**Concealed dual flow thermostatic shower valve**

**Who needs it and why**
- Hotels and home owners who fit an overhead rose and a hand shower, with the valve built into the wall.
- They want one safe temperature for both, and repairs that leave the tiles alone.

**What it must do**
- Feed two outlets, alone or together, each with its own flow control. Off to full within half a turn.
- Pass 15 L/min through one outlet at 1 bar.
- Stop at 38 °C, adjustable on site to within 1 °C. Going hotter takes a deliberate second action.
- Need no more than 25 N from a wet, soapy finger on any control.
- Never let hot and cold supplies cross over.
- Let a fitter shut off each supply at the valve, and change every wearing part, from the front.

**What it fits**
- Four pipes with G3/4 male ends (ISO 228-1): hot left, cold right, one outlet up, one down.
- A wall chase 170 mm wide and 240 mm high.
- Finished tiles anywhere from 72 to 92 mm in front of the mounting surface.
- A tile opening of 120 × 210 mm, which the trim laps by at least 15 mm all round.
- Visible trim within 170 × 310 mm, standing out no more than 90 mm from the tiles.
- No more than 7 kg, so that one person can hold it in place and fix it.

**Loads and surroundings**
- Static pressure 10 bar; hot supply 60 °C.
- 6 N m on a flow control and 3 N m on the temperature control, held against their ends.
- Daily spray: no water may reach the wall cavity.
- Visible parts match polished metal taps.

**Business**
- 3,000 a year.
- Works cost €190 or less.
- We are a brass fittings maker. Assembly is by hand, and there is no money for large press tools.

---

**Where to shut the water off**

Two outlets with separate flow and one temperature can be had in two ways. If I shut off before mixing, each outlet needs its own hot valve, cold valve and mixer. If I shut off after mixing, one thermostat serves both outlets and each needs a single valve. The second way needs three bought cartridges where the first needs six, and the €190 settles it. Its price is that the mixer always stands under pressure with hot and cold joined inside it, so each inlet needs a non-return valve.

I buy the thermostatic cartridge, the two flow cartridges and the non-return valves. At 3,000 a year I can't develop a wax element or ceramic discs for less than they cost ready made.

**Three controls in a 170 mm width**

The temperature control needs a cover of Ø75 and each flow control a shroud of Ø32. Touching, their axes would be 53.5 mm apart. I take 67 mm, which leaves a 13 mm web between the plate's openings. Side by side, the axes and shrouds alone would take 166 mm, and levers would swing past the 170 mm limit. So the controls stand one above another.

The flow cartridges are quarter-turn. I allow 1 N m for a cartridge and 0.4 N m for the splash ring at its lever, both estimates. At 25 N that asks for a lever of at least 56 mm. I choose 70 mm, which gives 20 N. The upper lever then sweeps to 67 + 70 = 137 mm above the middle, and a plate 277.5 mm high, 138.75 mm each way, backs its whole swing. At 154 mm wide the plate laps the tile opening by 17 mm at the sides.

**A wall of unknown depth**

One answer is trim that follows the tiles, with spindle extensions cut on site. The other is trim fixed to the body, with only the plate sliding. Fixed trim reaches 151 mm from the mounting surface, so it stands out 79 mm from the shallowest wall, inside the 90 mm. Nothing needs cutting, and I take it.

The shrouds and cover are plain cylinders for the plate to slide on. Two fully threaded M5 × 35 screws pull it home. With tiles at 92 mm, and 1.4 mm of squeezed gasket, they still have 6.6 mm of thread in the body's tabs. At 72 mm they run through the tabs and stop short of the outlet bosses.

**The body**

A block of 154 × 218 × 78 mm weighs 22 kg in brass. At about €7 a kilo that is over €150 before a cut is made, so milling from solid is out. The body is gravity die cast in CC754S over a sand core, then machined on six sides. The die parts through the three cartridge axes, with 2° of draft, and the core is held by prints in the ports and cartridge bores.

Walls are mostly 4 mm. The widest floor, 36 mm under the thermostat, taken as a clamped strip at 1 MPa, sees 1 × 36² / (2 × 4²) = 40 MPa; cast brass yields near 120. Between thermostat and flow cartridges I pocket the spine to a 5 mm web, which saves about 0.5 kg.

The thermostat's three O-rings seat in bores of 27, 29 and 31 mm, so each ring passes the wider bores freely on its way in. Hot and cold enter between the rings. The blend leaves at the back and runs up and down to the flow cartridges.

**Shutting off from the front**

Separate stop valves would need two more seats in the casting. Instead, a screw in each non-return valve's cover pushes the poppet onto its seat. It travels 3.5 mm in 3.5 turns, and then its shoulder lands on brass in the cover, so a heavy hand doesn't crush the plastic. At 10 bar, over the full Ø20 pocket, the Ø6 plastic stem carries 314 N, or 11 MPa.

**Past 38 °C only on purpose**

A button in the temperature drum carries a steel pin that meets a raised rim on a fixed acetal stop. Pressed 3.5 mm, the pin passes inside the rim with 1 mm to spare, and the handle turns 100° further. A catch in the handle's neck, some 5 mm off the axis, would meet 600 N at 3 N m. In the drum, at 18.5 mm, it meets 162 N. Over 2.5 × 3.2 mm of rim that is 20 MPa, which acetal bears.

The button's spring, 0.6 mm wire with five active coils, gives about 2 N/mm: near 6 N at rest and 13 N pressed. The stop sits on 36 serrations, so it resets in 10° steps. With 30 °C spread over 250°, a step is about 1.2 °C, and the nearest step is within 0.6 °C.

**Levers and trim**

Each lever hub snaps over an acetal adapter pressed on the cartridge's stem. It pulls off by hand and shows no screw. At 6 N m the stem's splined end, Ø7 at the root with a Ø4 hole, sees 100 MPa in shear; brass yields at about 150. The lever's Ø6.5 neck takes 86 N × 54.8 mm, or 174 MPa in bending. I put the threaded joint behind it near 210 MPa, but only if preload keeps its shoulder shut. That takes 2.8 kN, or 190 MPa in the Ø4.3 relief, and bending adds 140 there: 330 MPa, against a yield of about 310. So a thicker neck and stud must be drawn before release.

The trim is plated brass. Hubs, pins, button and drum are turned from bar, and shrouds from tube. The cross handle and the cover are hot forged, which saves cutting a cross or a deep cup from solid. A thin pressed plate would need a large press tool that we can't pay for, so the plate is laser cut from 5 mm sheet and milled. The stop and adapters are moulded, because their fine teeth and barbs come free from the tool.

An O-ring on each shroud's nose keeps spray out. The ring round the temperature drum is squeezed only 5 %, because a tight one would brake the handle. What passes it drips into a gutter in the cover and leaves by a weep hole in front of the plate.

**Assembly**

Non-return valves go in first, then their covers with the isolating screws, the flow cartridges and adapters, and the thermostat with its washer and nut. The body is pressure tested here, while every seal can be reached. Cover, gasket, plate, shrouds and levers follow. The stop, the drum with its button, and the cross handle come last.

**Check against the brief**

- Two outlets, half a turn: met, 90° each.
- 15 L/min at 1 bar: to be tested. Outside the bought thermostat, the narrowest passage is the ceramic ports, 60 mm² when fully open; water runs there at 4.2 m/s, a velocity head of 0.09 bar.
- 38 °C stop, within 1 °C: to be tested. The second action is met by the button.
- 25 N: to be tested on bought cartridges; 20 N estimated at the lever. The button takes 13 N; the cross handle, with 37.5 mm of reach, leaves 0.94 N m for thermostat and splash ring.
- No crossover: a non-return valve in each inlet blocks it, but grit could hold one open; tightness to be tested, with strainers fitted.
- Shut-off and service from the front: met, with trim and cover off. But the isolators work through the non-return valves, so changing those needs the house supply off.
- Ports: met, G3/4 tapped 19 mm deep.
- Chase: met, 154 × 218 mm.
- Tiles at 72 to 92 mm: met at both ends.
- Lap: met, 17 mm at the sides and nearly 34 mm above and below.
- Trim: met, 154 × 277.5 mm, standing out 79 mm at most.
- 7 kg: I estimate 6.3 kg; to be weighed.
- 10 bar, 60 °C and 3 N m: to be tested.
- 6 N m: missed at the lever joint, until its neck and stud are thicker; then to be tested.
- Dry cavity: to be tested. The button has no seal and relies on the gutter.
- Polished metal look: met, plated brass, with two stainless steel screw heads in the plate.
- €190: not costed. The cast body, bought cartridges, laser-cut plate and identical flow controls serve it.

One weakness needs a decision before release: CC754S and CW617N do not resist dezincification. For aggressive water the body, valve covers, isolating screws and bought cartridges need a resistant brass. There are also no inlet strainers besides the thermostat's own; each supply needs one ahead of its non-return valve.

design.py (build123d, millimetres) builds the pieces and their assembly, and ends with product, the parts list, where each made piece names the folder of its shop programs. Its other words: bodies: what moves as one, the first standing still; joins: how the copies of a body hold; joints: a tree, each at 0 in the pose drawn; after: joints that move first; holds_by: the pair that keeps a setting, or hand, or load; flexible: thin and springy; stops: copies that meet at the end of a range; springs: their two ends; order: each copy with the way it comes from, and how far; show: about six seconds of the product at work; stands: false if it is held, hung or bolted down; mounted: what a wall, door or bench holds; yearly: how many are made in a year; spec: the ratings, loads, sizes and flows of such a product. Part 1 of 2:

FILE: design.py
"""Concealed dual flow thermostatic shower valve.

The valve's own frame has x to the right, y up and z out from the mounting surface.
"""
from math import cos, radians, sin, tan

from build123d import *


# Facing plate and gasket
PLATE_W, PLATE_H, PLATE_T = 154, 277.5, 5
PLATE_Z = 90.5  # back of the plate, 72 to 95 as the wall is finished
FLOW_Y, SCREW_Y = 67, 95
EDGE_R = 0.5  # on the outer edges of the trim
TRIM_PLAY = 0.5
SCREW_D, SCREW_PITCH, SCREW_HOLE, SCREW_HEAD, SCREW_SINK = 5, 0.8, 5.5, 11.2, 3.1  # ISO 10642 M5
SCREW_L = 35  # threaded to the head, so that it serves at every depth of the wall
GASKET_T, GASKET_INSET, GASKET_SQUEEZE, GASKET_GRIP = 2, 3, 0.6, 0.97  # its openings hug cover, shrouds and screws

# Temperature control
COVER_D, COVER_L = 75, 44.5
COVER_BORE, COVER_FRONT = 66.1, 6
WIPER_GROOVE = 50.8  # a splash ring on a turning drum, squeezed only 5 %
GUTTER_D, GUTTER_W, GUTTER_Z, WEEP_D = 69, 6, 35, 3  # spray that passes button or wiper drains out in front of the plate
COVER_SCREW_Z, COVER_SCREW_TURN = 4, -30  # turned away from straight below, so that the key passes the lower cartridge
OVERRIDE_D, OVERRIDE_L, OVERRIDE_Z = 47, 24, 106.5
SKIRT_BORE, SKIRT_L = 41, 10
SPIGOT_AF, SPIGOT_L, SPIGOT_HOLE = 8, 8, 4.3
HANDLE_SCREW_L = 3  # the handle's set screw bears on a flat of the spigot
BUTTON_HOLE, BUTTON_L, BUTTON_TIP, BUTTON_Z = 6, 13, 28.5, 16
BUTTON_D = BUTTON_HOLE - 0.15
BUTTON_TRAVEL = 3.5
CATCH_D, CATCH_L, CATCH_R, CATCH_DROP, CATCH_SLOT = 3, 12, 18.5, 9.7, 3.4  # ISO 8741 grooved pin
SPRING_D, SPRING_WIRE, SPRING_L, SPRING_FREE = 5.5, 0.6, 9, 11.8
SPRING_SEAT = BUTTON_TIP - BUTTON_L - SPRING_L
ARM_D, ARM_SPAN, ARM_ANGLE, ARM_BLEND, HANDLE_Z = 12, 75, 45, 1, 145
NECK_D, NECK_L = 14.2, HANDLE_Z - OVERRIDE_Z - OVERRIDE_L
NECK_DRAFT = 2  # forged
SOCKET_AF, SOCKET_L, SOCKET_PILOT, PILOT_L, HANDLE_SCREW_Z = SPIGOT_AF + 0.1, 8.5, 8.2, 13, 4
SET_SCREW_D, SET_SCREW_L, SET_SCREW_DRILL = 3, 4, 2.5  # ISO 4026 M3

# Temperature stop
STOP_D, STOP_T, STOP_HOLE, STOP_Z = 40, 2.5, 15.5, 109.5
SLEEVE_D, SLEEVE_BORE, SLEEVE_L = 25.5, 20, 23.5
RIM_W, RIM_H, BRACE_W, MOULD_DRAFT = 2.5, 4, 2, 0.75
COLD, HOT = -150, 100  # turn of the handle from the safe stop

# Flow controls
SHROUD_D, SHROUD_L = 32, 48.8
NOSE_D, NOSE_BORE, NOSE_L, SHROUD_BORE, SHROUD_DEPTH, SHROUD_THREAD_L = 26, 20, 5, 26.5, 46, 11
NOSE_GROOVE, NOSE_RING_Z = 23.8, SHROUD_L + 2.7  # a thin ring, squeezed 10 %, keeps spray out and steadies the hub
HUB_L, HUB_Z, PIN_Z = 21, 119.3, 10.2
HUB_DOME, RECESS_D, RECESS_L, HUB_PILOT, HUB_PILOT_L = 0.8, 26.5, 5, 12.8, 20
HUB_GROOVE, HUB_GROOVE_TOP, HUB_MOUTH = 14.2, 19, 1
GRIP_D, GRIP_L, LEVER_R, LEVER_ANGLE, QUARTER = 11, 50, 70, 30, 90
PIN_NECK_D = 6.5
PIN_SEAT_D, PIN_SEAT_R = 6.6, 15.2  # spot face in the hub, on which the neck's shoulder is drawn tight
STUD_D, STUD_PITCH, STUD_L, STUD_CHAMFER = 5, 0.5, 7.7, 0.4  # M5 x 0.5 on the neck's end, set with high-strength thread lock
RELIEF_D, RELIEF_W = 4.3, 1.1  # between the stud's thread and the shoulder
ADAPTER_D, ADAPTER_COLLAR, ADAPTER_BORE, SLIT_W = 17, 1.5, 9.6, 1.4
TOOTH_LEAD, TOOTH_TAPER = 2, 0.9  # the adapter's teeth taper at their ends, and so turn the hub into mesh
FINGER_R, FINGER_T, FINGER_W, FINGER_TOP, BARB_R, BARB_ANGLE = 6.2, 0.9, 4.8, 15, 6.8, 60  # the lever pulls off by hand

# Serrations as tip diameter, root diameter and teeth
SPINDLE_SPLINE, NECK_SPLINE, STEM_SPLINE, ADAPTER_SPLINE = (9.5, 8.3, 24), (22, 20.4, 36), (8, 7, 20), (14, 12.4, 24)
SPLINE_L, SPLINE_ENTRY, SPLINE_PLAY, CHIP_ROOM = 8, 7.5, 0.1, 2
HUB_PLAY, STEM_GRIP = 0.05, 0.04  # the hub is a push fit on the adapter, which is pressed onto the stem

# Body
FACE_Z, BOSS_D, BOSS_Z, BOSS_FLAT = 70, 66, 78, 22
INLET_X, OUTLET_Y, PORT_Z, PORT_BOSS_D = 77, 109, 21, 34
PORT_D, PORT_PITCH, PORT_DRILL, PORT_THREAD_L, PORT_L = 26.44, 1.814, 24.5, 19, 22  # G3/4, ISO 228-1
WALL, WEB, DRAFT, STOCK, CORE_STOCK = 4, 5, 2, 3, 1.5
CAST_R, BLEND_R, LUG_R = 3, 2, 7
SPINE_W, END_Y, RING_D, WING_R, CHECK_X = 32, 91.5, 36, 17, 40
BOSS_CORNER, CHAMBER_R, INLET_H = 12, 11, 11
FOOT_X, FOOT_Y, FOOT_W, FOOT_T, FOOT_HOLE = 37, 80, 18, 7, 5.5
TAB_W, TAB_Y, TAB_Z = 22, 102, 62
GALLERY_Z, DUCT_Y, PASSAGE_W = 22, 78, 18
HOT_RING, COLD_RING = (34, 42), (47, 55)
MIXER_Z = GALLERY_Z + WALL
LANDS = ((27, MIXER_Z, HOT_RING[0]), (29, HOT_RING[1], COLD_RING[0]), (31, COLD_RING[1], 64))  # bore, from, to
SHOULDER_Z, LEAD_IN = LANDS[-1][2], 0.6
LEAD_IN_L = LEAD_IN / tan(radians(30))
NUT_THREAD, FINE_PITCH, NUT_THREAD_Z = 36, 1.5, 67  # M36 x 1.5
KEYWAY_W, KEYWAY_R = 5, 21.5
FLOW_THREAD, FLOW_DRILL, FLOW_THREAD_Z, SEAT_Z, SEAT_HOLE = 20.96, 19, 59, 43, 13  # G1/2 headwork
CHECK_D, CHECK_L, CHECK_Z, LEDGE_HOLE, LEDGE_T = 20, 18, 27, 16, 3  # DN20 insert check valve
CAP_THREAD, CAP_PITCH, CAP_RECESS, CAP_Z = 22, 1, 27, 64  # M22 x 1, whose core the check valve's O-ring passes; the recess takes a 17 mm socket
GLAND_D, GLAND_GROOVE, GLAND_L, POCKET_MOUTH = 23.2, 20, 4, 20.9

# O-rings as cord and width of groove
CORD, GROOVE_W, THIN_CORD, THIN_GROOVE_W, SQUEEZE = 2, 2.65, 1.5, 2, 0.2
LAND_RINGS_Z, GLAND_RING_Z = [top - 2.9 for _, _, top in LANDS], GROOVE_W / 2 - GLAND_L

# Thermostatic cartridge, its washer and its nut
SLIP, WINDOW = 0.1, (9, 7)
WAIST_D, MIXING_BORE, FLANGE_D, FLANGE_T, KEY_D, KEY_AF = 23, 17, 34, 4, 26, 22.5
SPINDLE_D, SPINDLE_Z, SPINDLE_TAP_L, THRUST_D, THRUST_L, THRUST_Z = 12, OVERRIDE_Z + SKIRT_L, 13.5, 15, 4, 99.5
SPINDLE_TOP = SPINDLE_Z + SPLINE_ENTRY
END_SCREW_D, END_SCREW_PITCH, END_SCREW_HEAD = 4, 0.7, (7, 4, 3)  # ISO 4762 M4, in spindle and stems
END_WASHER_D, END_WASHER_BORE, END_WASHER_T = 9, 4.3, 0.8  # ISO 7089 M4, which seats on the stem's end and laps the adapter
WASHER_T, WASHER_PLAY, WASHER_Z = 1.5, 0.4, SHOULDER_Z + FLANGE_T
NUT_BORE, NUT_L, NUT_AF, NUT_FLATS_L = 27, 16.5, 30, 7  # a 30 mm box spanner reaches it from the front

# Flow cartridge, with levels from its collar
COLLAR_THREAD, COLLAR_L, SHELL_D, SHELL_HEX_L = 28, 8, 18.4, 7  # M28 x 1.5
SEAT, SEAL_D, SEAL_BORE, SEAL_T, SEAL_SQUEEZE = SEAT_Z - FACE_Z, 17.5, 14, 2, 0.3
DISC_Z, DISC_D, DISC_T, PORT_ANGLE, DRIVER_D = SEAT + 6, 15.4, 2, 80, 5
LUG_Z, LUG_L, LUG_ANGLE, LUG_REACH = SEAT + 17, 3, 60, 7.5
STEM_BORE, STEM_PLAY, STEM_TAP_L = 10, 0.05, 9  # the lever's torque passes the seal's groove to the lugs
ADAPTER_Z = HUB_Z + RECESS_L - ADAPTER_COLLAR
STEM_TOP = ADAPTER_Z + SPLINE_L - FACE_Z
BARB_Z = HUB_Z + HUB_GROOVE_TOP - GROOVE_W - ADAPTER_Z - (HUB_PILOT / 2 - FINGER_R) / tan(radians(BARB_ANGLE))  # no end play
CREST_Z = BARB_Z + (BARB_R - FINGER_R) / tan(radians(BARB_ANGLE))

# Non-return valve, its cover and the isolating screw
CHECK_SEAT, CHECK_RING_Z, POPPET_D, POPPET_T, POPPET_STEM, POPPET_TOP, POPPET_LIFT = 8, 3.5, 15, 4, 6, CHECK_L + 1, 3
CAP_D, CAP_T, CAP_AF, CAP_HEX_L, CAP_THREAD_L, CAP_NOSE_D = 26, 2, 17, 3.5, 9.5, 14
CAGE_PLAY = 0.3  # the cover seats on its flange, clear of the cage
CAP_NOSE_L = CAP_Z - CHECK_Z - CHECK_L - CAGE_PLAY
CAP_BORE, CAP_LEAD_IN, CAP_MOUTH_Z, CAP_TAP_Z, CAP_FLOOR = 7, 1, 3, -7.5, -9
SNAP_WIRE, SNAP_GROOVE, SNAP_GROOVE_W, SNAP_TOP = 0.8, 10.8, 0.9, 4.5  # DIN 7993 B10, which keeps the screw in
ISOLATOR_THREAD, ISOLATOR_PITCH, ISOLATOR_THREAD_L, THREAD_CHAMFER = 10, 1, 5.5, 0.6  # M10 x 1, on the dry side of the O-ring
ISOLATOR_D, ISOLATOR_RING_Z, ISOLATOR_NECK_D, ISOLATOR_TRAVEL, SLOT_W, SLOT_L = CAP_BORE - SLIP, 3, 8.8, 3.5, 1.2, 2
ISOLATOR_Z = CHECK_Z + POPPET_TOP + ISOLATOR_TRAVEL
ISOLATOR_STOP = CAP_Z + CAP_FLOOR + ISOLATOR_TRAVEL - ISOLATOR_Z  # this shoulder lands on the cover's floor as the tip seats the poppet
ISOLATOR_L = CAP_Z + SNAP_TOP - SNAP_WIRE / 2 - ISOLATOR_Z

CUT = Mode.SUBTRACT
ON_BASE = (Align.CENTER, Align.CENTER, Align.MIN)
FLOWS = [(0, FLOW_Y), (0, -FLOW_Y)]
CHECKS = [(-CHECK_X, 0), (CHECK_X, 0)]
SCREWS = [(0, SCREW_Y), (0, -SCREW_Y)]
FEET = [(x, y) for x in (-FOOT_X, FOOT_X) for y in (-FOOT_Y, FOOT_Y)]
PORTS = {"+X": Plane((INLET_X, 0, PORT_Z), z_dir=(1, 0, 0)), "-X": Plane((-INLET_X, 0, PORT_Z), z_dir=(-1, 0, 0)),
         "+Y": Plane((0, OUTLET_Y, PORT_Z), z_dir=(0, 1, 0)), "-Y": Plane((0, -OUTLET_Y, PORT_Z), z_dir=(0, -1, 0))}


def disc(d, z0, z1, mode=Mode.ADD):
    """A cylinder between two levels."""
    with Locations((0, 0, z0)):
        Cylinder(d / 2, z1 - z0, align=ON_BASE, mode=mode)


def cone(d0, d1, z0, z1, mode=Mode.ADD):
    with Locations((0, 0, z0)):
        Cone(d0 / 2, d1 / 2, z1 - z0, align=ON_BASE, mode=mode)


def panel(u0, u1, v0, v1, mode=Mode.ADD):
    """A rectangle between limits."""
    with Locations((u0, v0)):
        Rectangle(u1 - u0, v1 - v0, align=Align.MIN, mode=mode)


def polar(r, angle):
    return r * cos(radians(angle)), r * sin(radians(angle))


def sector(r, start, end, mode=Mode.ADD):
    """A slice of a circle, anticlockwise from start to end."""
    arc = Edge.make_circle(r, start_angle=start, end_angle=end)
    add(Face(Wire([Edge.make_line((0, 0), arc @ 0), arc, Edge.make_line(arc @ 1, (0, 0))])), mode=mode)


def serration(spline, play=0):
    tip, root, teeth = spline
    return [polar(((tip, root)[i % 2] + play) / 2, 180 * i / teeth) for i in range(2 * teeth)]


def rims(builder, *circles):
    """The round edges of the given diameters and levels."""
    return [edge for edge in builder.edges().filter_by(GeomType.CIRCLE) for d, z in circles
            if abs(2 * edge.radius - d) < 0.01 and abs(edge.arc_center.Z - z) < 0.01]


def squeezed(cord):
    """What a fitted O-ring takes of a diameter."""
    return 2 * cord * (1 - SQUEEZE)


def ring_groove(bore, z, cord):
    """Cuts the groove for an O-ring that seals in the given bore."""
    width = GROOVE_W if cord == CORD else THIN_GROOVE_W
    with BuildSketch(Plane.XZ) as section:
        panel((bore - squeezed(cord)) / 2, bore / 2, z - width / 2, z + width / 2)
    revolve(section.sketch, Axis.Z, mode=CUT)


def gland_neck():
    """Under a flange: the land that fills a gland, and the groove for its O-ring."""
    disc(GLAND_D - SLIP, GROOVE_W - GLAND_L, 0)
    disc(GLAND_GROOVE, -GLAND_L, 0)


def lug(y, width, z0, z1, reach, corner):
    """A block of the casting with rounded ends, drafted both ways from the parting plane x = 0."""
    with BuildPart() as block:
        with BuildSketch(Plane.YZ):
            panel(y - width / 2, y + width / 2, z0, z1)
        extrude(amount=reach, both=True, taper=DRAFT)
        fillet([e for e in block.edges() if abs(e.center().X) > reach - 0.1 and abs(e.center().Y - y) > 1], corner)
    return block.part


def make_casting():
    """The outside of the body as cast."""
    slope, low, high = tan(radians(DRAFT)), -3 * STOCK, BOSS_Z + STOCK
    with BuildPart() as casting:
        # wings for the non-return valves, with the inlets
        add(lug(0, 2 * (WING_R + CHECK_X * slope), low, high, CHECK_X + WING_R, WING_R - 1))
        with Locations(PORTS["+X"], PORTS["-X"]):
            cone(PORT_BOSS_D + 2 * INLET_X * slope, PORT_BOSS_D, -INLET_X, CORE_STOCK)
        fillet(casting.edges(Select.NEW), WALL)
        # spine, pocketed to a web between the mixer and the flow cartridges
        add(lug(0, 2 * END_Y, low - STOCK, high + STOCK, SPINE_W / 2, CAST_R))
        fillet(casting.edges(Select.NEW), CAST_R)
        with BuildPart(mode=CUT) as pockets:
            with BuildSketch(Plane.YZ.offset(WEB / 2)) as pocket:
                panel(RING_D / 2 + WEB, FLOW_Y - SPINE_W / 2, MIXER_Z, FACE_Z - WEB)
                fillet(pocket.vertices(), 2 * CAST_R)
            extrude(amount=SPINE_W, taper=-DRAFT)
            fillet(pockets.edges().group_by(Axis.X)[0], CAST_R)
            mirror(about=Plane.XZ)
            mirror(about=Plane.YZ)
        fillet(casting.edges(Select.NEW), CAST_R / 2)
        # outlets, feet and tabs
        with BuildPart() as outlets:
            with Locations(PORTS["+Y"], PORTS["-Y"]):
                disc(PORT_BOSS_D, -PORT_L - 2 * WALL, STOCK)
            fillet([e for e in outlets.edges().filter_by(GeomType.CIRCLE) if abs(e.center().Y) < END_Y], WALL)
        fillet(casting.edges(Select.NEW), BLEND_R)
        add([lug(y, FOOT_W, low, FOOT_T, FOOT_X + FOOT_W / 2, LUG_R) for y in (-FOOT_Y, FOOT_Y)])
        fillet(casting.edges(Select.NEW), BLEND_R)
        add([lug(y, 2 * (TAB_Y - END_Y), TAB_Z, high, TAB_W / 2, LUG_R) for y in (-END_Y, END_Y)])
        fillet(casting.edges(Select.NEW), BLEND_R)
        # drafted stock on the back, the front and the outlet faces
        with BuildSketch(Plane.YZ):
            panel(-OUTLET_Y - 2, OUTLET_Y + 2, -STOCK, FACE_Z + STOCK)
        extrude(amount=INLET_X + STOCK, both=True, taper=DRAFT, mode=Mode.INTERSECT)
        # boss for the cover
        add(lug(0, BOSS_D + 2 * CORE_STOCK, FACE_Z - 2, high, BOSS_FLAT + 1, BOSS_CORNER))
        fillet(casting.edges(Select.NEW), CAST_R / 2)
    return casting.part


def make_waterways(prints=STOCK + 1):
    """The sand core. Its prints stand out of the four ports and the bores for the three cartridges."""
    inner, near, far = SPINE_W / 2 - WALL, RING_D / 2 + WALL, CHECK_X + WING_R - WALL
    with BuildPart() as core:
        # gallery to the seats, and ducts from the flow cartridges to the outlets
        with BuildSketch(Plane.YZ) as ways:
            panel(0, DUCT_Y - WALL, WALL, GALLERY_Z)
            panel(FLOW_Y - inner, DUCT_Y - WALL, WALL, SEAT_Z - WALL)
            panel(FLOW_Y - inner, END_Y - WALL, SEAT_Z + 2, FLOW_THREAD_Z)
            panel(DUCT_Y, END_Y - WALL, WALL, FLOW_THREAD_Z)
            mirror(about=Plane.YZ)
            fillet(ways.vertices(), CAST_R + 1)
        extrude(amount=inner, both=True)
        fillet([e for e in core.edges() if abs(e.center().X) > inner - 0.1], CAST_R)
        with Locations(*FLOWS):
            disc(SEAT_HOLE - 2, GALLERY_Z, FLOW_THREAD_Z)
            disc(FLOW_DRILL - 2 * CORE_STOCK, FLOW_THREAD_Z - WALL, FACE_Z + prints)
        # mixing chamber and the two ring chambers
        for z0, z1 in ((WALL, MIXER_Z), HOT_RING, COLD_RING):
            with BuildPart() as ring:
                disc(RING_D, z0, z1)
                fillet(ring.edges().filter_by(GeomType.CIRCLE), CAST_R - 1)
        for d, z0, z1 in LANDS:
            disc(d - 2 * CORE_STOCK, z0, z1)
        disc(LANDS[-1][0] - 2 * CORE_STOCK, SHOULDER_Z, BOSS_Z)
        with BuildPart() as mouth:
            disc(NUT_THREAD - WALL, SHOULDER_Z + CORE_STOCK, BOSS_Z + prints)
            fillet(mouth.edges().filter_by(GeomType.CIRCLE), CORE_STOCK)
        # chambers below and above each non-return valve, and the passage on to its ring
        for side, ring_z in ((-1, HOT_RING), (1, COLD_RING)):
            for z0, z1 in ((WALL, CHECK_Z - LEDGE_T), (HOT_RING[0], COLD_RING[1])):
                with BuildPart() as chamber:
                    with BuildSketch(Plane.XY.offset(z0)):
                        with Locations((side * (near + far) / 2, 0)):
                            RectangleRounded(far - near, 2 * (WING_R - WALL), CHAMBER_R)
                    extrude(amount=z1 - z0)
                    fillet(chamber.edges().filter_by(Plane.XY), CAST_R)
            with BuildSketch(Plane.YZ):
                with Locations((0, sum(ring_z) / 2)):
                    RectangleRounded(PASSAGE_W, ring_z[1] - ring_z[0] - 1, CAST_R)
            extrude(amount=side * CHECK_X)
            with BuildSketch(Plane.YZ.offset(side * CHECK_X)):
                with Locations((0, PORT_Z - CAST_R)):
                    RectangleRounded(PASSAGE_W, INLET_H, WEB)
            extrude(amount=side * (INLET_X - CHECK_X - PORT_THREAD_L))
        # pockets for the non-return valves, and the four ports
        with BuildPart() as pockets:
            with Locations(*CHECKS):
                disc(LEDGE_HOLE, PORT_Z, CAP_Z)
                disc(CAP_THREAD - WALL, COLD_RING[0], CAP_Z + WALL)
            fillet(pockets.edges().group_by(Axis.Z)[-1], CAST_R)
        for name, port in PORTS.items():
            with BuildPart(port) as bore:
                disc(PORT_DRILL - 2 * CORE_STOCK, -PORT_L + (CORE_STOCK if "X" in name else -2 * WALL), prints)
                fillet(bore.edges().filter_by(GeomType.CIRCLE), BLEND_R)
    return core.part


def make_body():
    with BuildPart() as body:
        add(make_casting())
        add(make_waterways(), mode=CUT)
        # machined back, front, boss and ports
        split(bisect_by=Plane.XY)
        with BuildSketch(Plane.XY.offset(FACE_Z)):
            Rectangle(PLATE_W, PLATE_H)
            with BuildSketch(mode=CUT):
                Circle(BOSS_D / 2)
                Rectangle(2 * BOSS_FLAT, BOSS_D, mode=Mode.INTERSECT)
        extrude(amount=FACE_Z, mode=CUT)
        split(bisect_by=Plane.XY.offset(BOSS_Z), keep=Keep.BOTTOM)
        with Locations(*PORTS.values()):
            disc(2 * PORT_BOSS_D, 0, STOCK, CUT)
            disc(PORT_DRILL, -PORT_L, 0, CUT)
            disc(PORT_D, -PORT_THREAD_L, 0, CUT)
        # bore for the thermostatic cartridge
        for d, z0, z1 in LANDS:
            disc(d, z0, z1, CUT)
            cone(d, d + 2 * LEAD_IN, z1 - LEAD_IN_L, z1, CUT)
        disc(NUT_THREAD - FINE_PITCH, SHOULDER_Z, BOSS_Z, CUT)
        disc(NUT_THREAD, NUT_THREAD_Z, BOSS_Z, CUT)
        with BuildSketch(Plane.XY.offset(WASHER_Z - 0.5)):
            with Locations((0, KEYWAY_R / 2)):
                SlotOverall(KEYWAY_R, KEYWAY_W, rotation=90)
        extrude(amount=BOSS_Z - SHOULDER_Z, mode=CUT)
        # seats, threads and glands for the flow cartridges and the non-return valves
        with Locations(*FLOWS):
            disc(SEAT_HOLE, SEAT_Z - 2 * WALL, FACE_Z, CUT)
            disc(FLOW_DRILL, SEAT_Z, FACE_Z, CUT)
            disc(FLOW_THREAD, FLOW_THREAD_Z - WALL, FACE_Z, CUT)
            disc(GLAND_D, FACE_Z - GLAND_L, FACE_Z, CUT)
            cone(GLAND_D, GLAND_D + 2 * LEAD_IN, FACE_Z - LEAD_IN_L, FACE_Z, CUT)
        with Locations(*CHECKS):
            disc(CHECK_D, CHECK_Z, CAP_Z, CUT)
            cone(CHECK_D, POCKET_MOUTH, HOT_RING[0] - (POCKET_MOUTH - CHECK_D) / 2 / tan(radians(30)), HOT_RING[0], CUT)
            disc(CAP_THREAD, COLD_RING[1] - WALL, CAP_Z, CUT)
            disc(GLAND_D, CAP_Z - GLAND_L, CAP_Z, CUT)
            cone(GLAND_D, GLAND_D + 2 * LEAD_IN, CAP_Z - LEAD_IN_L, CAP_Z, CUT)
            disc(CAP_RECESS, CAP_Z, FACE_Z, CUT)
        with Locations(*SCREWS):
            disc(SCREW_D, TAB_Z - BLEND_R, FACE_Z, CUT)
        with Locations(*FEET):
            disc(FOOT_HOLE, 0, FOOT_T, CUT)
    return body.part

def make_facing_plate():
    with BuildPart() as plate:
        with BuildSketch():
            Rectangle(PLATE_W, PLATE_H)
        extrude(amount=PLATE_T)
        fillet(plate.edges().filter_by_position(Axis.Z, 1, PLATE_T), EDGE_R)
        with Locations((0, 0, PLATE_T)):
            Hole((COVER_D + TRIM_PLAY) / 2)
            with Locations(*FLOWS):
                Hole((SHROUD_D + TRIM_PLAY) / 2)
            with Locations(*SCREWS):
                CounterSinkHole(SCREW_HOLE / 2, SCREW_HEAD / 2, counter_sink_angle=90)
    return plate.part


def make_gasket():
    with BuildPart() as gasket:
        with BuildSketch():
            RectangleRounded(PLATE_W - 2 * GASKET_INSET, PLATE_H - 2 * GASKET_INSET, 1)
            Circle(GASKET_GRIP * COVER_D / 2, mode=CUT)
            with Locations(*FLOWS):
                Circle(GASKET_GRIP * SHROUD_D / 2, mode=CUT)
            with Locations(*SCREWS):
                Circle(GASKET_GRIP * SCREW_D / 2, mode=CUT)
        extrude(amount=GASKET_T)
    return gasket.part


def make_cartridge_cover():
    wiper_z = COVER_L - COVER_FRONT / 2
    with BuildPart() as cover:
        disc(COVER_D, 0, COVER_L)
        fillet(rims(cover, (COVER_D, COVER_L)), EDGE_R)
        disc(COVER_BORE, 0, COVER_L - COVER_FRONT, CUT)
        chamfer(rims(cover, (COVER_BORE, 0)), LEAD_IN)
        disc(OVERRIDE_D + TRIM_PLAY, 0, COVER_L, CUT)
        disc(WIPER_GROOVE, wiper_z - GROOVE_W / 2, wiper_z + GROOVE_W / 2, CUT)
        disc(GUTTER_D, GUTTER_Z - GUTTER_W / 2, GUTTER_Z + GUTTER_W / 2, CUT)
        with Locations(Plane.XZ * Pos(0, GUTTER_Z)):
            disc(WEEP_D, 0, COVER_D, CUT)
        with Locations(Pos(Z=COVER_SCREW_Z) * Rot(Z=COVER_SCREW_TURN) * Rot(X=90)):
            disc(SET_SCREW_D, 0, COVER_D, CUT)
    return cover.part


def make_override():
    with BuildPart() as override:
        disc(OVERRIDE_D, 0, OVERRIDE_L)
        fillet(rims(override, (OVERRIDE_D, OVERRIDE_L)), EDGE_R)
        chamfer(rims(override, (OVERRIDE_D, 0)), LEAD_IN)
        with BuildSketch(Plane.XY.offset(OVERRIDE_L)):
            RegularPolygon(SPIGOT_AF / 2, 6, major_radius=False)
        extrude(amount=SPIGOT_L)
        disc(SKIRT_BORE, 0, SKIRT_L, CUT)
        disc(SPIGOT_HOLE, 0, OVERRIDE_L + SPIGOT_L, CUT)
        disc(SPINDLE_SPLINE[1] + 2 * SPLINE_PLAY, 0, SKIRT_L + SPLINE_L + CHIP_ROOM, CUT)
        with BuildSketch(Plane.XY.offset(SKIRT_L)):
            Polygon(*serration(SPINDLE_SPLINE, SPLINE_PLAY), align=None)
        extrude(amount=SPLINE_L, mode=CUT)
        # bore for the button, and the slot that stops its catch pin at both ends
        with Locations(Plane.YZ * Pos(0, BUTTON_Z)):
            disc(BUTTON_HOLE, -OVERRIDE_D, -SPRING_SEAT, CUT)
        with BuildSketch(Plane.XY.offset(SKIRT_L)):
            with Locations((BUTTON_TRAVEL / 2 - CATCH_R, 0)):
                SlotOverall(BUTTON_TRAVEL + CATCH_D, CATCH_SLOT)
        extrude(amount=BUTTON_Z - SKIRT_L, mode=CUT)
    return override.part


def make_button():
    with BuildPart() as button:
        disc(BUTTON_D, 0, BUTTON_L)
        fillet(rims(button, (BUTTON_D, BUTTON_L)), EDGE_R)
        with Locations(Plane.YZ * Pos(0, CATCH_R - BUTTON_TIP + BUTTON_L)):
            Hole(CATCH_D / 2)
    return button.part


def make_button_spring():
    with BuildPart() as spring:
        disc(SPRING_D, 0, SPRING_L)
        disc(SPRING_D - 2 * SPRING_WIRE, 0, SPRING_L, CUT)
    return spring.part


def make_temperature_stop():
    safe = 180  # the button points left at the safe stop
    with BuildPart() as stop:
        disc(STOP_D, 0, STOP_T)
        with BuildSketch():
            Circle(SLEEVE_D / 2)
        extrude(amount=-SLEEVE_L, taper=MOULD_DRAFT)
        fillet(rims(stop, (SLEEVE_D, 0)), 1)
        # raised rim from the safe stop round to the cold rib, the hot rib inside it, and a brace between the ribs
        with BuildSketch(Plane.XY.offset(STOP_T)):
            sector(STOP_D / 2, safe, safe + COLD + 360)
            Circle(STOP_D / 2 - RIM_W, mode=CUT)
            with Locations(Rot(Z=safe + HOT)):
                panel(STOP_HOLE / 2 + 1, STOP_D / 2 - 1, CATCH_D / 2, CATCH_D / 2 + RIM_W)
            with Locations(Rot(Z=safe + COLD)):
                panel(STOP_HOLE / 2 + 1, STOP_D / 2 - 1, -CATCH_D / 2 - RIM_W, -CATCH_D / 2)
            with Locations(Rot(Z=safe), Rot(Z=safe + COLD)):
                panel(0, STOP_D, -CATCH_D / 2, CATCH_D / 2, CUT)
        extrude(amount=RIM_H, taper=MOULD_DRAFT)
        with BuildSketch(Plane.XY.offset(STOP_T)):
            sector(CATCH_R - BUTTON_TRAVEL + BRACE_W / 2, safe + HOT + 10, safe + COLD + 350)
            Circle(CATCH_R - BUTTON_TRAVEL - BRACE_W / 2, mode=CUT)
        extrude(amount=RIM_H, taper=MOULD_DRAFT)
        disc(STOP_HOLE, 0, STOP_T, CUT)
        cone(NECK_SPLINE[1] + SPLINE_PLAY, SLEEVE_BORE, SPLINE_L - SLEEVE_L, 0, CUT)
        with BuildSketch(Plane.XY.offset(-SLEEVE_L)):
            Polygon(*serration(NECK_SPLINE, 2 * SPLINE_PLAY), align=None)
        extrude(amount=SPLINE_L, mode=CUT)
    return stop.part


def make_handle_forging(stock=0):
    """Four arms and the neck, parted through the arms; stock lies on their ends."""
    slope = tan(radians(NECK_DRAFT))
    with BuildPart() as forging:
        for way, d in ((1, ARM_D), (-1, ARM_D - 0.04)):  # one bar is a hair thinner, so the blends run out over the crossing
            with BuildPart() as bar:
                Cylinder(d / 2, ARM_SPAN + 2 * stock, rotation=(90, way * ARM_ANGLE, 45 - way * 45))
                fillet(bar.edges().filter_by(GeomType.CIRCLE), EDGE_R)
        fillet(forging.edges(Select.NEW), ARM_BLEND)
        cone(NECK_D - 2 * stock * slope, NECK_D + 2 * NECK_L * slope, -NECK_L - stock, 0)
        fillet(forging.edges(Select.NEW), ARM_BLEND)
    return forging.part


def make_cross_handle():
    with BuildPart() as handle:
        add(make_handle_forging())
        with Locations((0, 0, -NECK_L)):
            disc(SOCKET_PILOT, 0, PILOT_L, CUT)
        with BuildSketch(Plane.XY.offset(-NECK_L)):
            RegularPolygon(SOCKET_AF / 2, 6, major_radius=False)
        extrude(amount=SOCKET_L, mode=CUT)
        with Locations(Plane.XZ * Pos(0, HANDLE_SCREW_Z - NECK_L)):
            disc(SET_SCREW_D, 0, NECK_D, CUT)
    return handle.part


def make_shroud():
    with BuildPart() as shroud:
        disc(SHROUD_D, 0, SHROUD_L)
        disc(NOSE_D, SHROUD_L, SHROUD_L + NOSE_L)
        fillet(rims(shroud, (SHROUD_D, SHROUD_L), (NOSE_D, SHROUD_L + NOSE_L)), EDGE_R / 2)
        chamfer(rims(shroud, (SHROUD_D, 0)), LEAD_IN)
        disc(NOSE_D, NOSE_RING_Z - THIN_GROOVE_W / 2, NOSE_RING_Z + THIN_GROOVE_W / 2, CUT)
        disc(NOSE_GROOVE, SHROUD_L, SHROUD_L + NOSE_L)
        disc(NOSE_BORE, 0, SHROUD_L + NOSE_L, CUT)
        disc(SHROUD_BORE, 0, SHROUD_DEPTH, CUT)
        disc(COLLAR_THREAD, 0, SHROUD_THREAD_L, CUT)
    return shroud.part


def make_lever_hub():
    r = SHROUD_D / 2
    with BuildPart() as hub:
        with BuildSketch(Plane.XZ) as section:
            with BuildLine():
                Polyline((0, HUB_L + HUB_DOME), (0, 0), (r, 0), (r, HUB_L))
                TangentArc((0, HUB_L + HUB_DOME), (r, HUB_L), tangent=(1, 0))
            make_face()
            fillet(section.vertices().group_by(Axis.X)[-1].sort_by(Axis.Y)[-1], EDGE_R)
        revolve(axis=Axis.Z)
        fillet(rims(hub, (SHROUD_D, 0)), EDGE_R / 2)
        disc(RECESS_D, 0, RECESS_L, CUT)
        cone(RECESS_D + 2 * LEAD_IN, RECESS_D, 0, LEAD_IN_L, CUT)
        disc(HUB_PILOT, 0, HUB_PILOT_L, CUT)
        chamfer(rims(hub, (HUB_PILOT, RECESS_L)), HUB_MOUTH)
        disc(HUB_GROOVE, HUB_GROOVE_TOP - GROOVE_W, HUB_GROOVE_TOP, CUT)
        with BuildSketch(Plane.XY.offset(RECESS_L)):
            Polygon(*serration(ADAPTER_SPLINE, HUB_PLAY), align=None)
        extrude(amount=SPLINE_L + TOOTH_LEAD, mode=CUT)
        with Locations(Plane.YZ * Pos(0, PIN_Z)):
            disc(PIN_SEAT_D, PIN_SEAT_R, r, CUT)
            disc(STUD_D, 0, r, CUT)
    return hub.part


def make_lever_pin():
    tip = LEVER_R - PIN_SEAT_R
    with BuildPart() as pin:
        disc(GRIP_D, tip - GRIP_L, tip)
        fillet(pin.edges().filter_by(GeomType.CIRCLE), EDGE_R)
        disc(PIN_NECK_D, 0, tip - GRIP_L)
        disc(RELIEF_D, -RELIEF_W, 0)
        disc(STUD_D, -STUD_L, -RELIEF_W)
        chamfer(rims(pin, (STUD_D, -STUD_L)), STUD_CHAMFER)
    return pin.part


def finger_band():
    """The drafted band across the adapter in which its two fingers stand."""
    with BuildPart() as band:
        with BuildSketch():
            Rectangle(FINGER_W, 2 * ADAPTER_D)
        extrude(amount=FINGER_TOP, taper=1)
    return band.part


def make_adapter():
    foot_r, teeth_z = FINGER_R - BARB_Z * tan(radians(MOULD_DRAFT)), ADAPTER_COLLAR + SPLINE_L
    with BuildPart() as adapter:
        for z, size in ((teeth_z, 1), (teeth_z + TOOTH_LEAD, TOOTH_TAPER)):
            with BuildSketch(Plane.XY.offset(z)):
                Polygon(*[(size * x, size * y) for x, y in serration(ADAPTER_SPLINE)], align=None)
        loft(ruled=True)
        with BuildSketch():
            Polygon(*serration(ADAPTER_SPLINE), align=None)
        extrude(amount=teeth_z)
        cone(ADAPTER_D, ADAPTER_D - 0.1, 0, ADAPTER_COLLAR)
        # room for the washer, and slits that free the fingers
        with BuildSketch(Plane.XY.offset(SPLINE_L)):
            Circle(ADAPTER_BORE / 2)
            Rectangle(FINGER_W + 2 * SLIT_W, ADAPTER_D)
        extrude(amount=FINGER_TOP, taper=-MOULD_DRAFT, mode=CUT)
        # two barbed fingers catch in the hub's groove; teeth and collar are left out under them
        add(finger_band(), mode=CUT)
        with BuildPart():
            with BuildSketch(Plane.XZ) as section:
                Polygon((0, 0), (foot_r, 0), (FINGER_R, BARB_Z), (BARB_R, CREST_Z), (FINGER_R - 0.1, FINGER_TOP),
                        (FINGER_R - FINGER_T + 0.1, FINGER_TOP), (FINGER_R - FINGER_T - 0.05, SPLINE_L), (0, SPLINE_L), align=None)
                fillet(section.vertices().sort_by_distance((FINGER_R, SPLINE_L))[0], FINGER_T / 2)
            revolve(axis=Axis.Z)
            add(finger_band(), mode=Mode.INTERSECT)
        with BuildSketch():
            Polygon(*serration(STEM_SPLINE, -STEM_GRIP), align=None)
        extrude(amount=SPLINE_L, mode=CUT)
    return adapter.part


def make_keyed_washer():
    with BuildPart() as washer:
        with BuildSketch() as outline:
            Circle(FLANGE_D / 2)
            with Locations((0, (KEYWAY_R - WASHER_PLAY) / 2)):
                SlotOverall(KEYWAY_R - WASHER_PLAY, KEYWAY_W - WASHER_PLAY, rotation=90)
            with BuildSketch(mode=CUT):
                Circle((KEY_D + WASHER_PLAY) / 2)
                Rectangle(KEY_AF + WASHER_PLAY, FLANGE_D, mode=Mode.INTERSECT)
        extrude(amount=WASHER_T)
    return washer.part


def make_locking_nut():
    flats_z = NUT_L - NUT_FLATS_L
    with BuildPart() as nut:
        disc(NUT_THREAD, 0, flats_z)
        chamfer(nut.edges().filter_by(GeomType.CIRCLE), 1)
        with BuildSketch(Plane.XY.offset(flats_z)):
            RegularPolygon(NUT_AF / 2, 6, major_radius=False)
            Circle(NUT_THREAD / 2 - 1, mode=Mode.INTERSECT)
        extrude(amount=NUT_FLATS_L)
        disc(NUT_BORE, 0, NUT_L, CUT)
    return nut.part


def make_valve_cover():
    with BuildPart() as cap:
        disc(CAP_THREAD, -CAP_THREAD_L, -GLAND_L)
        chamfer(rims(cap, (CAP_THREAD, -CAP_THREAD_L)), THREAD_CHAMFER)
        disc(CAP_NOSE_D, -CAP_NOSE_L, 0)
        gland_neck()
        disc(CAP_D, 0, CAP_T)
        with BuildSketch(Plane.XY.offset(CAP_T)):
            RegularPolygon(CAP_AF / 2, 6, major_radius=False)
        extrude(amount=CAP_HEX_L)
        # for the isolating screw: bore for its O-ring, floor that stops it, thread, and groove for the snap ring
        disc(CAP_BORE, -CAP_NOSE_L, 0, CUT)
        cone(CAP_BORE, CAP_BORE + CAP_LEAD_IN, CAP_FLOOR - CAP_LEAD_IN, CAP_FLOOR, CUT)
        disc(ISOLATOR_THREAD - ISOLATOR_PITCH, CAP_FLOOR, 0, CUT)
        disc(ISOLATOR_THREAD, CAP_TAP_Z, CAP_T + CAP_HEX_L, CUT)
        disc(SNAP_GROOVE, SNAP_TOP - SNAP_GROOVE_W, SNAP_TOP, CUT)
    return cap.part


def make_isolating_screw():
    with BuildPart() as screw:
        disc(ISOLATOR_THREAD, ISOLATOR_L - ISOLATOR_THREAD_L, ISOLATOR_L)
        chamfer(screw.edges().filter_by(GeomType.CIRCLE), THREAD_CHAMFER)
        disc(ISOLATOR_NECK_D, ISOLATOR_STOP, ISOLATOR_L - ISOLATOR_THREAD_L)
        disc(ISOLATOR_D, 0, ISOLATOR_STOP)
        chamfer(rims(screw, (ISOLATOR_D, 0)), (ISOLATOR_D - POPPET_STEM) / 2)
        ring_groove(CAP_BORE, ISOLATOR_RING_Z, THIN_CORD)
        with Locations((0, 0, ISOLATOR_L - SLOT_L)):
            Box(CAP_AF, SLOT_W, SLOT_L, align=ON_BASE, mode=CUT)
    return screw.part


# Bought units

def make_mixer_housing():
    """The thermostatic cartridge, in the valve's frame; wax element, shuttle, springs and strainers are left out."""
    with BuildPart() as housing:
        disc(WAIST_D, MIXER_Z, SHOULDER_Z)
        for (d, z0, z1), ring_z in zip(LANDS, LAND_RINGS_Z):
            disc(d - SLIP, z0, z1)
            ring_groove(d, ring_z, CORD)
        disc(FLANGE_D, SHOULDER_Z, WASHER_Z)
        # neck: flats for the washer, serrations and a shoulder for the stop
        with BuildSketch(Plane.XY.offset(WASHER_Z)):
            Circle(KEY_D / 2)
            Rectangle(KEY_AF, KEY_D, mode=Mode.INTERSECT)
        extrude(amount=NUT_L)
        with BuildSketch(Plane.XY.offset(WASHER_Z + NUT_L)):
            Polygon(*serration(NECK_SPLINE), align=None)
        extrude(amount=STOP_Z - SLEEVE_L + SPLINE_ENTRY - WASHER_Z - NUT_L)
        disc(SLEEVE_BORE - 0.4, WASHER_Z, STOP_Z)
        disc(STOP_HOLE - 0.5, STOP_Z, SPINDLE_Z - 2)
        # hot and cold windows into the mixing bore
        disc(MIXING_BORE, MIXER_Z, COLD_RING[1], CUT)
        for z0, z1 in (HOT_RING, COLD_RING):
            with Locations((0, 0, (z0 + z1) / 2)), PolarLocations(0, 2, 45, 180):
                Box(FLANGE_D, *WINDOW, mode=CUT)
        disc(SPINDLE_D + SLIP, THRUST_Z, SPINDLE_Z, CUT)
        disc(THRUST_D + SLIP, THRUST_Z, THRUST_Z + THRUST_L + SLIP / 2, CUT)
    return housing.part


def make_mixer_spindle():
    with BuildPart() as spindle:
        disc(THRUST_D, THRUST_Z, THRUST_Z + THRUST_L)
        disc(SPINDLE_D, THRUST_Z, SPINDLE_Z)
        with BuildSketch(Plane.XY.offset(SPINDLE_Z)):
            Polygon(*serration(SPINDLE_SPLINE), align=None)
        extrude(amount=SPLINE_ENTRY)
        disc(END_SCREW_D, SPINDLE_TOP - SPINDLE_TAP_L, SPINDLE_TOP, CUT)
    return spindle.part


def make_flow_shell():
    """The quarter-turn headwork with its fixed disc."""
    with BuildPart() as shell:
        disc(SHELL_D, SEAT + SEAL_T - SEAL_SQUEEZE, 0)
        disc(FLOW_THREAD, FLOW_THREAD_Z - FACE_Z, -GLAND_L)
        gland_neck()
        disc(COLLAR_THREAD, 0, COLLAR_L)
        with BuildSketch(Plane.XY.offset(COLLAR_L)):
            RegularPolygon(CAP_AF / 2, 6, major_radius=False)
        extrude(amount=SHELL_HEX_L)
        # inlet, two ports in the fixed disc, chamber and side windows
        disc(SEAL_BORE, SEAT, DISC_Z - DISC_T, CUT)
        with BuildSketch(Plane.XY.offset(DISC_Z)):
            for middle in (90, 270):
                sector(SEAL_BORE / 2, middle - PORT_ANGLE / 2, middle + PORT_ANGLE / 2)
            Circle(DRIVER_D / 2 - 0.5, mode=CUT)
        extrude(amount=-DISC_T, mode=CUT)
        disc(DISC_D + 2 * SLIP, DISC_Z, LUG_Z - 1, CUT)
        with Locations((0, 0, DISC_Z + 0.5)):
            Box(WINDOW[0], FLOW_DRILL, WINDOW[1], align=ON_BASE, mode=CUT)
        # bore for the stem, and the rooms in which its two lugs make a quarter turn
        disc(STEM_BORE, DISC_Z, COLLAR_L + SHELL_HEX_L, CUT)
        with BuildSketch(Plane.XY.offset(LUG_Z)):
            for start in (0, 180):
                sector(LUG_REACH, start, start + LUG_ANGLE + QUARTER)
        extrude(amount=LUG_L + SLIP, mode=CUT)
    return shell.part

def make_flow_stem():
    """Stem, stop lugs and moving disc, drawn shut."""
    with BuildPart() as stem:
        with BuildSketch(Plane.XY.offset(DISC_Z)):
            for middle in (90, 270):
                sector(DISC_D / 2, middle - QUARTER + PORT_ANGLE / 2, middle + QUARTER - PORT_ANGLE / 2)
            Circle(DRIVER_D / 2)
        extrude(amount=DISC_T)
        disc(DRIVER_D, DISC_Z, LUG_Z)
        disc(STEM_BORE - STEM_PLAY, LUG_Z - DISC_T, STEM_TOP - SPLINE_L)
        ring_groove(STEM_BORE, COLLAR_L, THIN_CORD)
        with BuildSketch(Plane.XY.offset(LUG_Z + SLIP / 2)):
            for start in (0, 180):
                sector(LUG_REACH - 2 * SLIP, start, start + LUG_ANGLE)
        extrude(amount=LUG_L)
        with BuildSketch(Plane.XY.offset(STEM_TOP)):
            Polygon(*serration(STEM_SPLINE), align=None)
        extrude(amount=-SPLINE_L)
        disc(END_SCREW_D, STEM_TOP - STEM_TAP_L, STEM_TOP, CUT)
    return stem.part


def make_seat_seal():
    with BuildPart() as seal:
        disc(SEAL_D, 0, SEAL_T)
        disc(SEAL_BORE, 0, SEAL_T, CUT)
    return seal.part


def make_check_cage():
    with BuildPart() as cage:
        disc(CHECK_D - SLIP, 0, CHECK_SEAT)
        ring_groove(CHECK_D, CHECK_RING_Z, THIN_CORD)
        with Locations((0, 0, CHECK_SEAT)), PolarLocations(0, 2, 45, 180):
            Box(CHECK_D - 0.5, 2, CHECK_L - CHECK_SEAT, align=ON_BASE)
        disc(CAP_NOSE_D, CHECK_L - 3, CHECK_L)
        disc(SEAT_HOLE, 0, CHECK_SEAT, CUT)
        disc(POPPET_D + 4 * SLIP, CHECK_SEAT, CHECK_SEAT + POPPET_T + POPPET_LIFT, CUT)
        disc(POPPET_STEM + 2 * SLIP, 0, CHECK_L, CUT)
    return cage.part


def make_check_poppet():
    """Its closing spring and its rubber face, which gives 0.3 on the seat, are left out."""
    with BuildPart() as poppet:
        disc(POPPET_D, CHECK_SEAT, CHECK_SEAT + POPPET_T)
        disc(POPPET_STEM, CHECK_SEAT, POPPET_TOP)
    return poppet.part


# Standard parts

def make_o_ring(bore, cord):
    with BuildPart() as ring:
        Torus((bore + cord) / 2, cord / 2)
    return ring.part


def make_snap_ring():
    with BuildPart() as ring:
        Torus((SNAP_GROOVE - SNAP_WIRE) / 2, SNAP_WIRE / 2, major_angle=315, align=None)
    return ring.part


def make_washer():
    with BuildPart() as washer:
        disc(END_WASHER_D, 0, END_WASHER_T)
        disc(END_WASHER_BORE, 0, END_WASHER_T, CUT)
    return washer.part


def make_screw(d, length, head_d, head_z, key):
    """A socket screw; head_z is the height of a cap head, or minus the depth of a countersunk one."""
    with BuildPart() as screw:
        disc(d, -length, 0)
        if head_z > 0:
            disc(head_d, 0, head_z)
        elif head_z < 0:
            cone(d, head_d, head_z, 0)
        with BuildSketch(Plane.XY.offset(max(head_z, 0))):
            RegularPolygon(key / 2, 6, major_radius=False)
        extrude(amount=-0.45 * d, mode=CUT)
    return screw.part


def make_catch_pin():
    with BuildPart() as pin:
        disc(CATCH_D, 0, CATCH_L)
        chamfer(pin.edges().filter_by(GeomType.CIRCLE), 0.3)
        disc(CATCH_D + 0.04, CATCH_L / 2, CATCH_L - 1)
    return pin.part


WALL_FRAME = Pos(0, 0, PLATE_H / 2) * Rot(X=90)
BUTTON_LEVEL = OVERRIDE_Z + BUTTON_Z


def at(z, x=0, y=0):
    return WALL_FRAME * Pos(x, y, z)


def point(z, x=0, y=0):
    return list(at(z, x, y).position)


def flows(z, turn=0):
    """Places on the axes of the upper and the lower flow control."""
    return [at(z, *xy) * Rot(Z=turn + half) for xy, half in zip(FLOWS, (0, 180))]


def checks(z):
    """Places on the axes of the hot and the cold non-return valve."""
    return [at(z, *xy) for xy in CHECKS]


if __name__ == "__main__":
    lever = 90 - LEVER_ANGLE
    set_screw, handle_screw = [make_screw(SET_SCREW_D, length, 0, 0, 1.5) for length in (SET_SCREW_L, HANDLE_SCREW_L)]
    gland_ring = make_o_ring(19.5, CORD)
    assembly = Compound(children=[
        at(0) * make_body(),  # Body-1
        at(0) * make_mixer_housing(),  # Mixer housing-1
        at(0) * make_mixer_spindle(),  # Mixer spindle-1
        at(LAND_RINGS_Z[0]) * make_o_ring(23.5, CORD),  # Rear O-ring-1
        at(LAND_RINGS_Z[1]) * make_o_ring(25.5, CORD),  # Middle O-ring-1
        at(LAND_RINGS_Z[2]) * make_o_ring(27.5, CORD),  # Front O-ring-1
        at(WASHER_Z) * make_keyed_washer(),  # Keyed washer-1
        at(WASHER_Z + WASHER_T) * make_locking_nut(),  # Locking nut-1
        *[place * make_check_cage() for place in checks(CHECK_Z)],  # Check cage
        *[place * make_check_poppet() for place in checks(CHECK_Z)],  # Check poppet
        *[place * make_o_ring(17.5, THIN_CORD) for place in checks(CHECK_Z + CHECK_RING_Z)],  # Check O-ring
        *[place * make_valve_cover() for place in checks(CAP_Z)],  # Valve cover
        *[place * make_isolating_screw() for place in checks(ISOLATOR_Z)],  # Isolating screw
        *[place * make_o_ring(4.5, THIN_CORD) for place in checks(ISOLATOR_Z + ISOLATOR_RING_Z)],  # Screw O-ring
        *[place * make_snap_ring() for place in checks(CAP_Z + SNAP_TOP - SNAP_WIRE / 2)],  # Snap ring
        *[place * gland_ring for place in checks(CAP_Z + GLAND_RING_Z) + flows(FACE_Z + GLAND_RING_Z)],  # Gland O-ring
        *[place * make_flow_shell() for place in flows(FACE_Z)],  # Flow shell
        *[place * make_flow_stem() for place in flows(FACE_Z)],  # Flow stem
        *[place * make_o_ring(7.5, THIN_CORD) for place in flows(FACE_Z + COLLAR_L)],  # Stem seal
        *[place * make_seat_seal() for place in flows(SEAT_Z - SEAL_SQUEEZE / 2)],  # Seat seal
        *[place * make_adapter() for place in flows(ADAPTER_Z)],  # Adapter
        *[place * make_washer() for place in flows(FACE_Z + STEM_TOP)],  # Adapter washer
        *[place * make_screw(END_SCREW_D, 8, *END_SCREW_HEAD) for place in flows(FACE_Z + STEM_TOP + END_WASHER_T)],  # Adapter screw
        at(FACE_Z) * make_cartridge_cover(),  # Cartridge cover-1
        at(FACE_Z + COVER_L - COVER_FRONT / 2) * make_o_ring(47, CORD),  # Wiper ring-1
        at(FACE_Z + COVER_SCREW_Z) * Rot(Z=COVER_SCREW_TURN) * Rot(X=90) * Pos(Z=BOSS_D / 2 + SET_SCREW_L) * set_screw,  # Set screw-1
        # the wall squeezes the gasket; it is drawn that far into the plate
        at(PLATE_Z - GASKET_T + GASKET_SQUEEZE) * make_gasket(),  # Gasket-1
        at(PLATE_Z) * make_facing_plate(),  # Facing plate-1
        *[at(PLATE_Z + PLATE_T, *xy) * make_screw(SCREW_D, SCREW_L, SCREW_HEAD, -SCREW_SINK, 3) for xy in SCREWS],  # Plate screw
        *[place * make_shroud() for place in flows(FACE_Z)],  # Shroud
        *[place * make_o_ring(23.5, THIN_CORD) for place in flows(FACE_Z + NOSE_RING_Z)],  # Nose ring
        *[place * make_lever_hub() for place in flows(HUB_Z, lever)],  # Lever hub
        *[place * Pos(PIN_SEAT_R) * Rot(Y=90) * make_lever_pin() for place in flows(HUB_Z + PIN_Z, lever)],  # Lever pin
        at(STOP_Z) * make_temperature_stop(),  # Temperature stop-1
        at(OVERRIDE_Z) * make_override(),  # Override-1
        at(BUTTON_LEVEL, BUTTON_L - BUTTON_TIP) * Rot(Y=-90) * make_button(),  # Button-1
        at(BUTTON_LEVEL, -SPRING_SEAT) * Rot(Y=-90) * make_button_spring(),  # Button spring-1
        at(BUTTON_LEVEL - CATCH_DROP, -CATCH_R) * make_catch_pin(),  # Catch pin-1
        at(OVERRIDE_Z + OVERRIDE_L + SPIGOT_L) * make_screw(END_SCREW_D, 25, *END_SCREW_HEAD),  # Override screw-1
        at(HANDLE_Z) * make_cross_handle(),  # Cross handle-1
        at(HANDLE_Z - NECK_L + HANDLE_SCREW_Z, y=-SPIGOT_AF / 2 - HANDLE_SCREW_L) * Rot(X=90) * handle_screw,  # Handle screw-1
    ])

OUT, IN, DOWN, LEFT = [0, -1, 0], [0, 1, 0], [0, 0, -1], [-1, 0, 0]
SHUT_TURNS = 360 * ISOLATOR_TRAVEL / ISOLATOR_PITCH
STATIC_BAR, HOT_SUPPLY, LEVER_TORQUE, HANDLE_TORQUE = 10, 60, 6, 3  # the torques, in N m, against the stops
MIXER = "thermostatic shower cartridge with strainers, wax element, 20 to 50 C, 10 bar"
HEADWORK = "quarter-turn ceramic disc cartridge G1/2, long 10 mm stem, 10 bar"
CHECK_VALVE = "spring-loaded insert non-return valve DN20, 6 mm shut-off stem, 10 bar"
STAINLESS = {"material": "stainless steel 304", "finish": "stainless steel"}
EPDM = {"material": "rubber EPDM", "finish": "black rubber"}


def thread(male, d, pitch, z0, z1, x=0, y=0):
    return {"male": male, "d": d, "pitch": pitch, "from": [x, y, z0], "to": [x, y, z1]}


def made(folder, material, finish, *threads):
    return {"folder": folder, "material": material, "finish": finish, **({"threads": list(threads)} if threads else {})}


def put(*copies, way=OUT, travel=60):
    return {"put": list(copies), "from": way, "travel": travel}


def bearing(angle):
    """A direction on the plate, anticlockwise from the right."""
    x, z = polar(1, angle)
    return [x, 0, z]


product = {
    "name": "Concealed dual flow thermostatic shower valve",
    "yearly": 3000,
    "pieces": {
        "Body": made("body", "brass CC754S", "brass", thread(False, NUT_THREAD, FINE_PITCH, BOSS_Z, NUT_THREAD_Z),
                     *[thread(False, CAP_THREAD, CAP_PITCH, CAP_Z - GLAND_L, COLD_RING[1], *xy) for xy in CHECKS]),
        "Keyed washer": made("keyed_washer", "brass C260", "brass"),
        "Locking nut": made("locking_nut", "brass CW617N", "brass", thread(True, NUT_THREAD, FINE_PITCH, 0, NUT_L - NUT_FLATS_L)),
        "Valve cover": made("valve_cover", "brass CW617N", "brass", thread(True, CAP_THREAD, CAP_PITCH, -CAP_THREAD_L, -GLAND_L),
                            thread(False, ISOLATOR_THREAD, ISOLATOR_PITCH, CAP_MOUTH_Z, CAP_TAP_Z)),
        "Isolating screw": made("isolating_screw", "brass CW617N", "brass",
                                thread(True, ISOLATOR_THREAD, ISOLATOR_PITCH, ISOLATOR_L - ISOLATOR_THREAD_L, ISOLATOR_L)),
        "Adapter": made("adapter", "acetal (POM)", "white plastic"),
        "Cartridge cover": made("cartridge_cover", "brass CW617N", "chrome"),
        "Gasket": made("gasket", "foam", "black foam"),  # closed-cell EPDM
        "Facing plate": made("facing_plate", "brass C260", "chrome"),
        "Shroud": made("shroud", "brass C360", "chrome"),
        "Lever hub": made("lever_hub", "brass C360", "chrome", {"male": False, "d": STUD_D, "pitch": STUD_PITCH,
                                                                "from": [PIN_SEAT_R, 0, PIN_Z], "to": [HUB_PILOT / 2, 0, PIN_Z]}),
        "Lever pin": made("lever_pin", "brass C360", "chrome", thread(True, STUD_D, STUD_PITCH, -STUD_L, -RELIEF_W)),
        "Temperature stop": made("temperature_stop", "acetal (POM)", "black plastic"),
        "Override": made("override", "brass C360", "chrome"),
        "Button": made("button", "brass C360", "chrome"),
        "Button spring": made("button_spring", "stainless steel 304", "stainless steel"),
        "Cross handle": made("cross_handle", "brass CW617N", "chrome"),
        "Mixer housing": {"bought": MIXER, "material": "brass CW617N", "finish": "brass", "grams": 150},
        "Mixer spindle": {"bought": MIXER, "material": "brass CW617N", "finish": "brass", "grams": 20,
                          "threads": [thread(False, END_SCREW_D, END_SCREW_PITCH, SPINDLE_TOP, SPINDLE_TOP - SPINDLE_TAP_L)]},
        "Flow shell": {"bought": HEADWORK, "material": "brass CW617N", "finish": "brass", "grams": 70,
                       "threads": [thread(True, FLOW_THREAD, PORT_PITCH, FLOW_THREAD_Z - FACE_Z, -GLAND_L),
                                   thread(True, COLLAR_THREAD, FINE_PITCH, 0, COLLAR_L)]},
        "Flow stem": {"bought": HEADWORK, "material": "brass CW617N", "finish": "brass", "grams": 25,
                      "threads": [thread(False, END_SCREW_D, END_SCREW_PITCH, STEM_TOP, STEM_TOP - STEM_TAP_L)]},
        "Stem seal": {"bought": HEADWORK, "grams": 0.1, **EPDM},
        "Seat seal": {"bought": HEADWORK, "grams": 0.2, **EPDM},
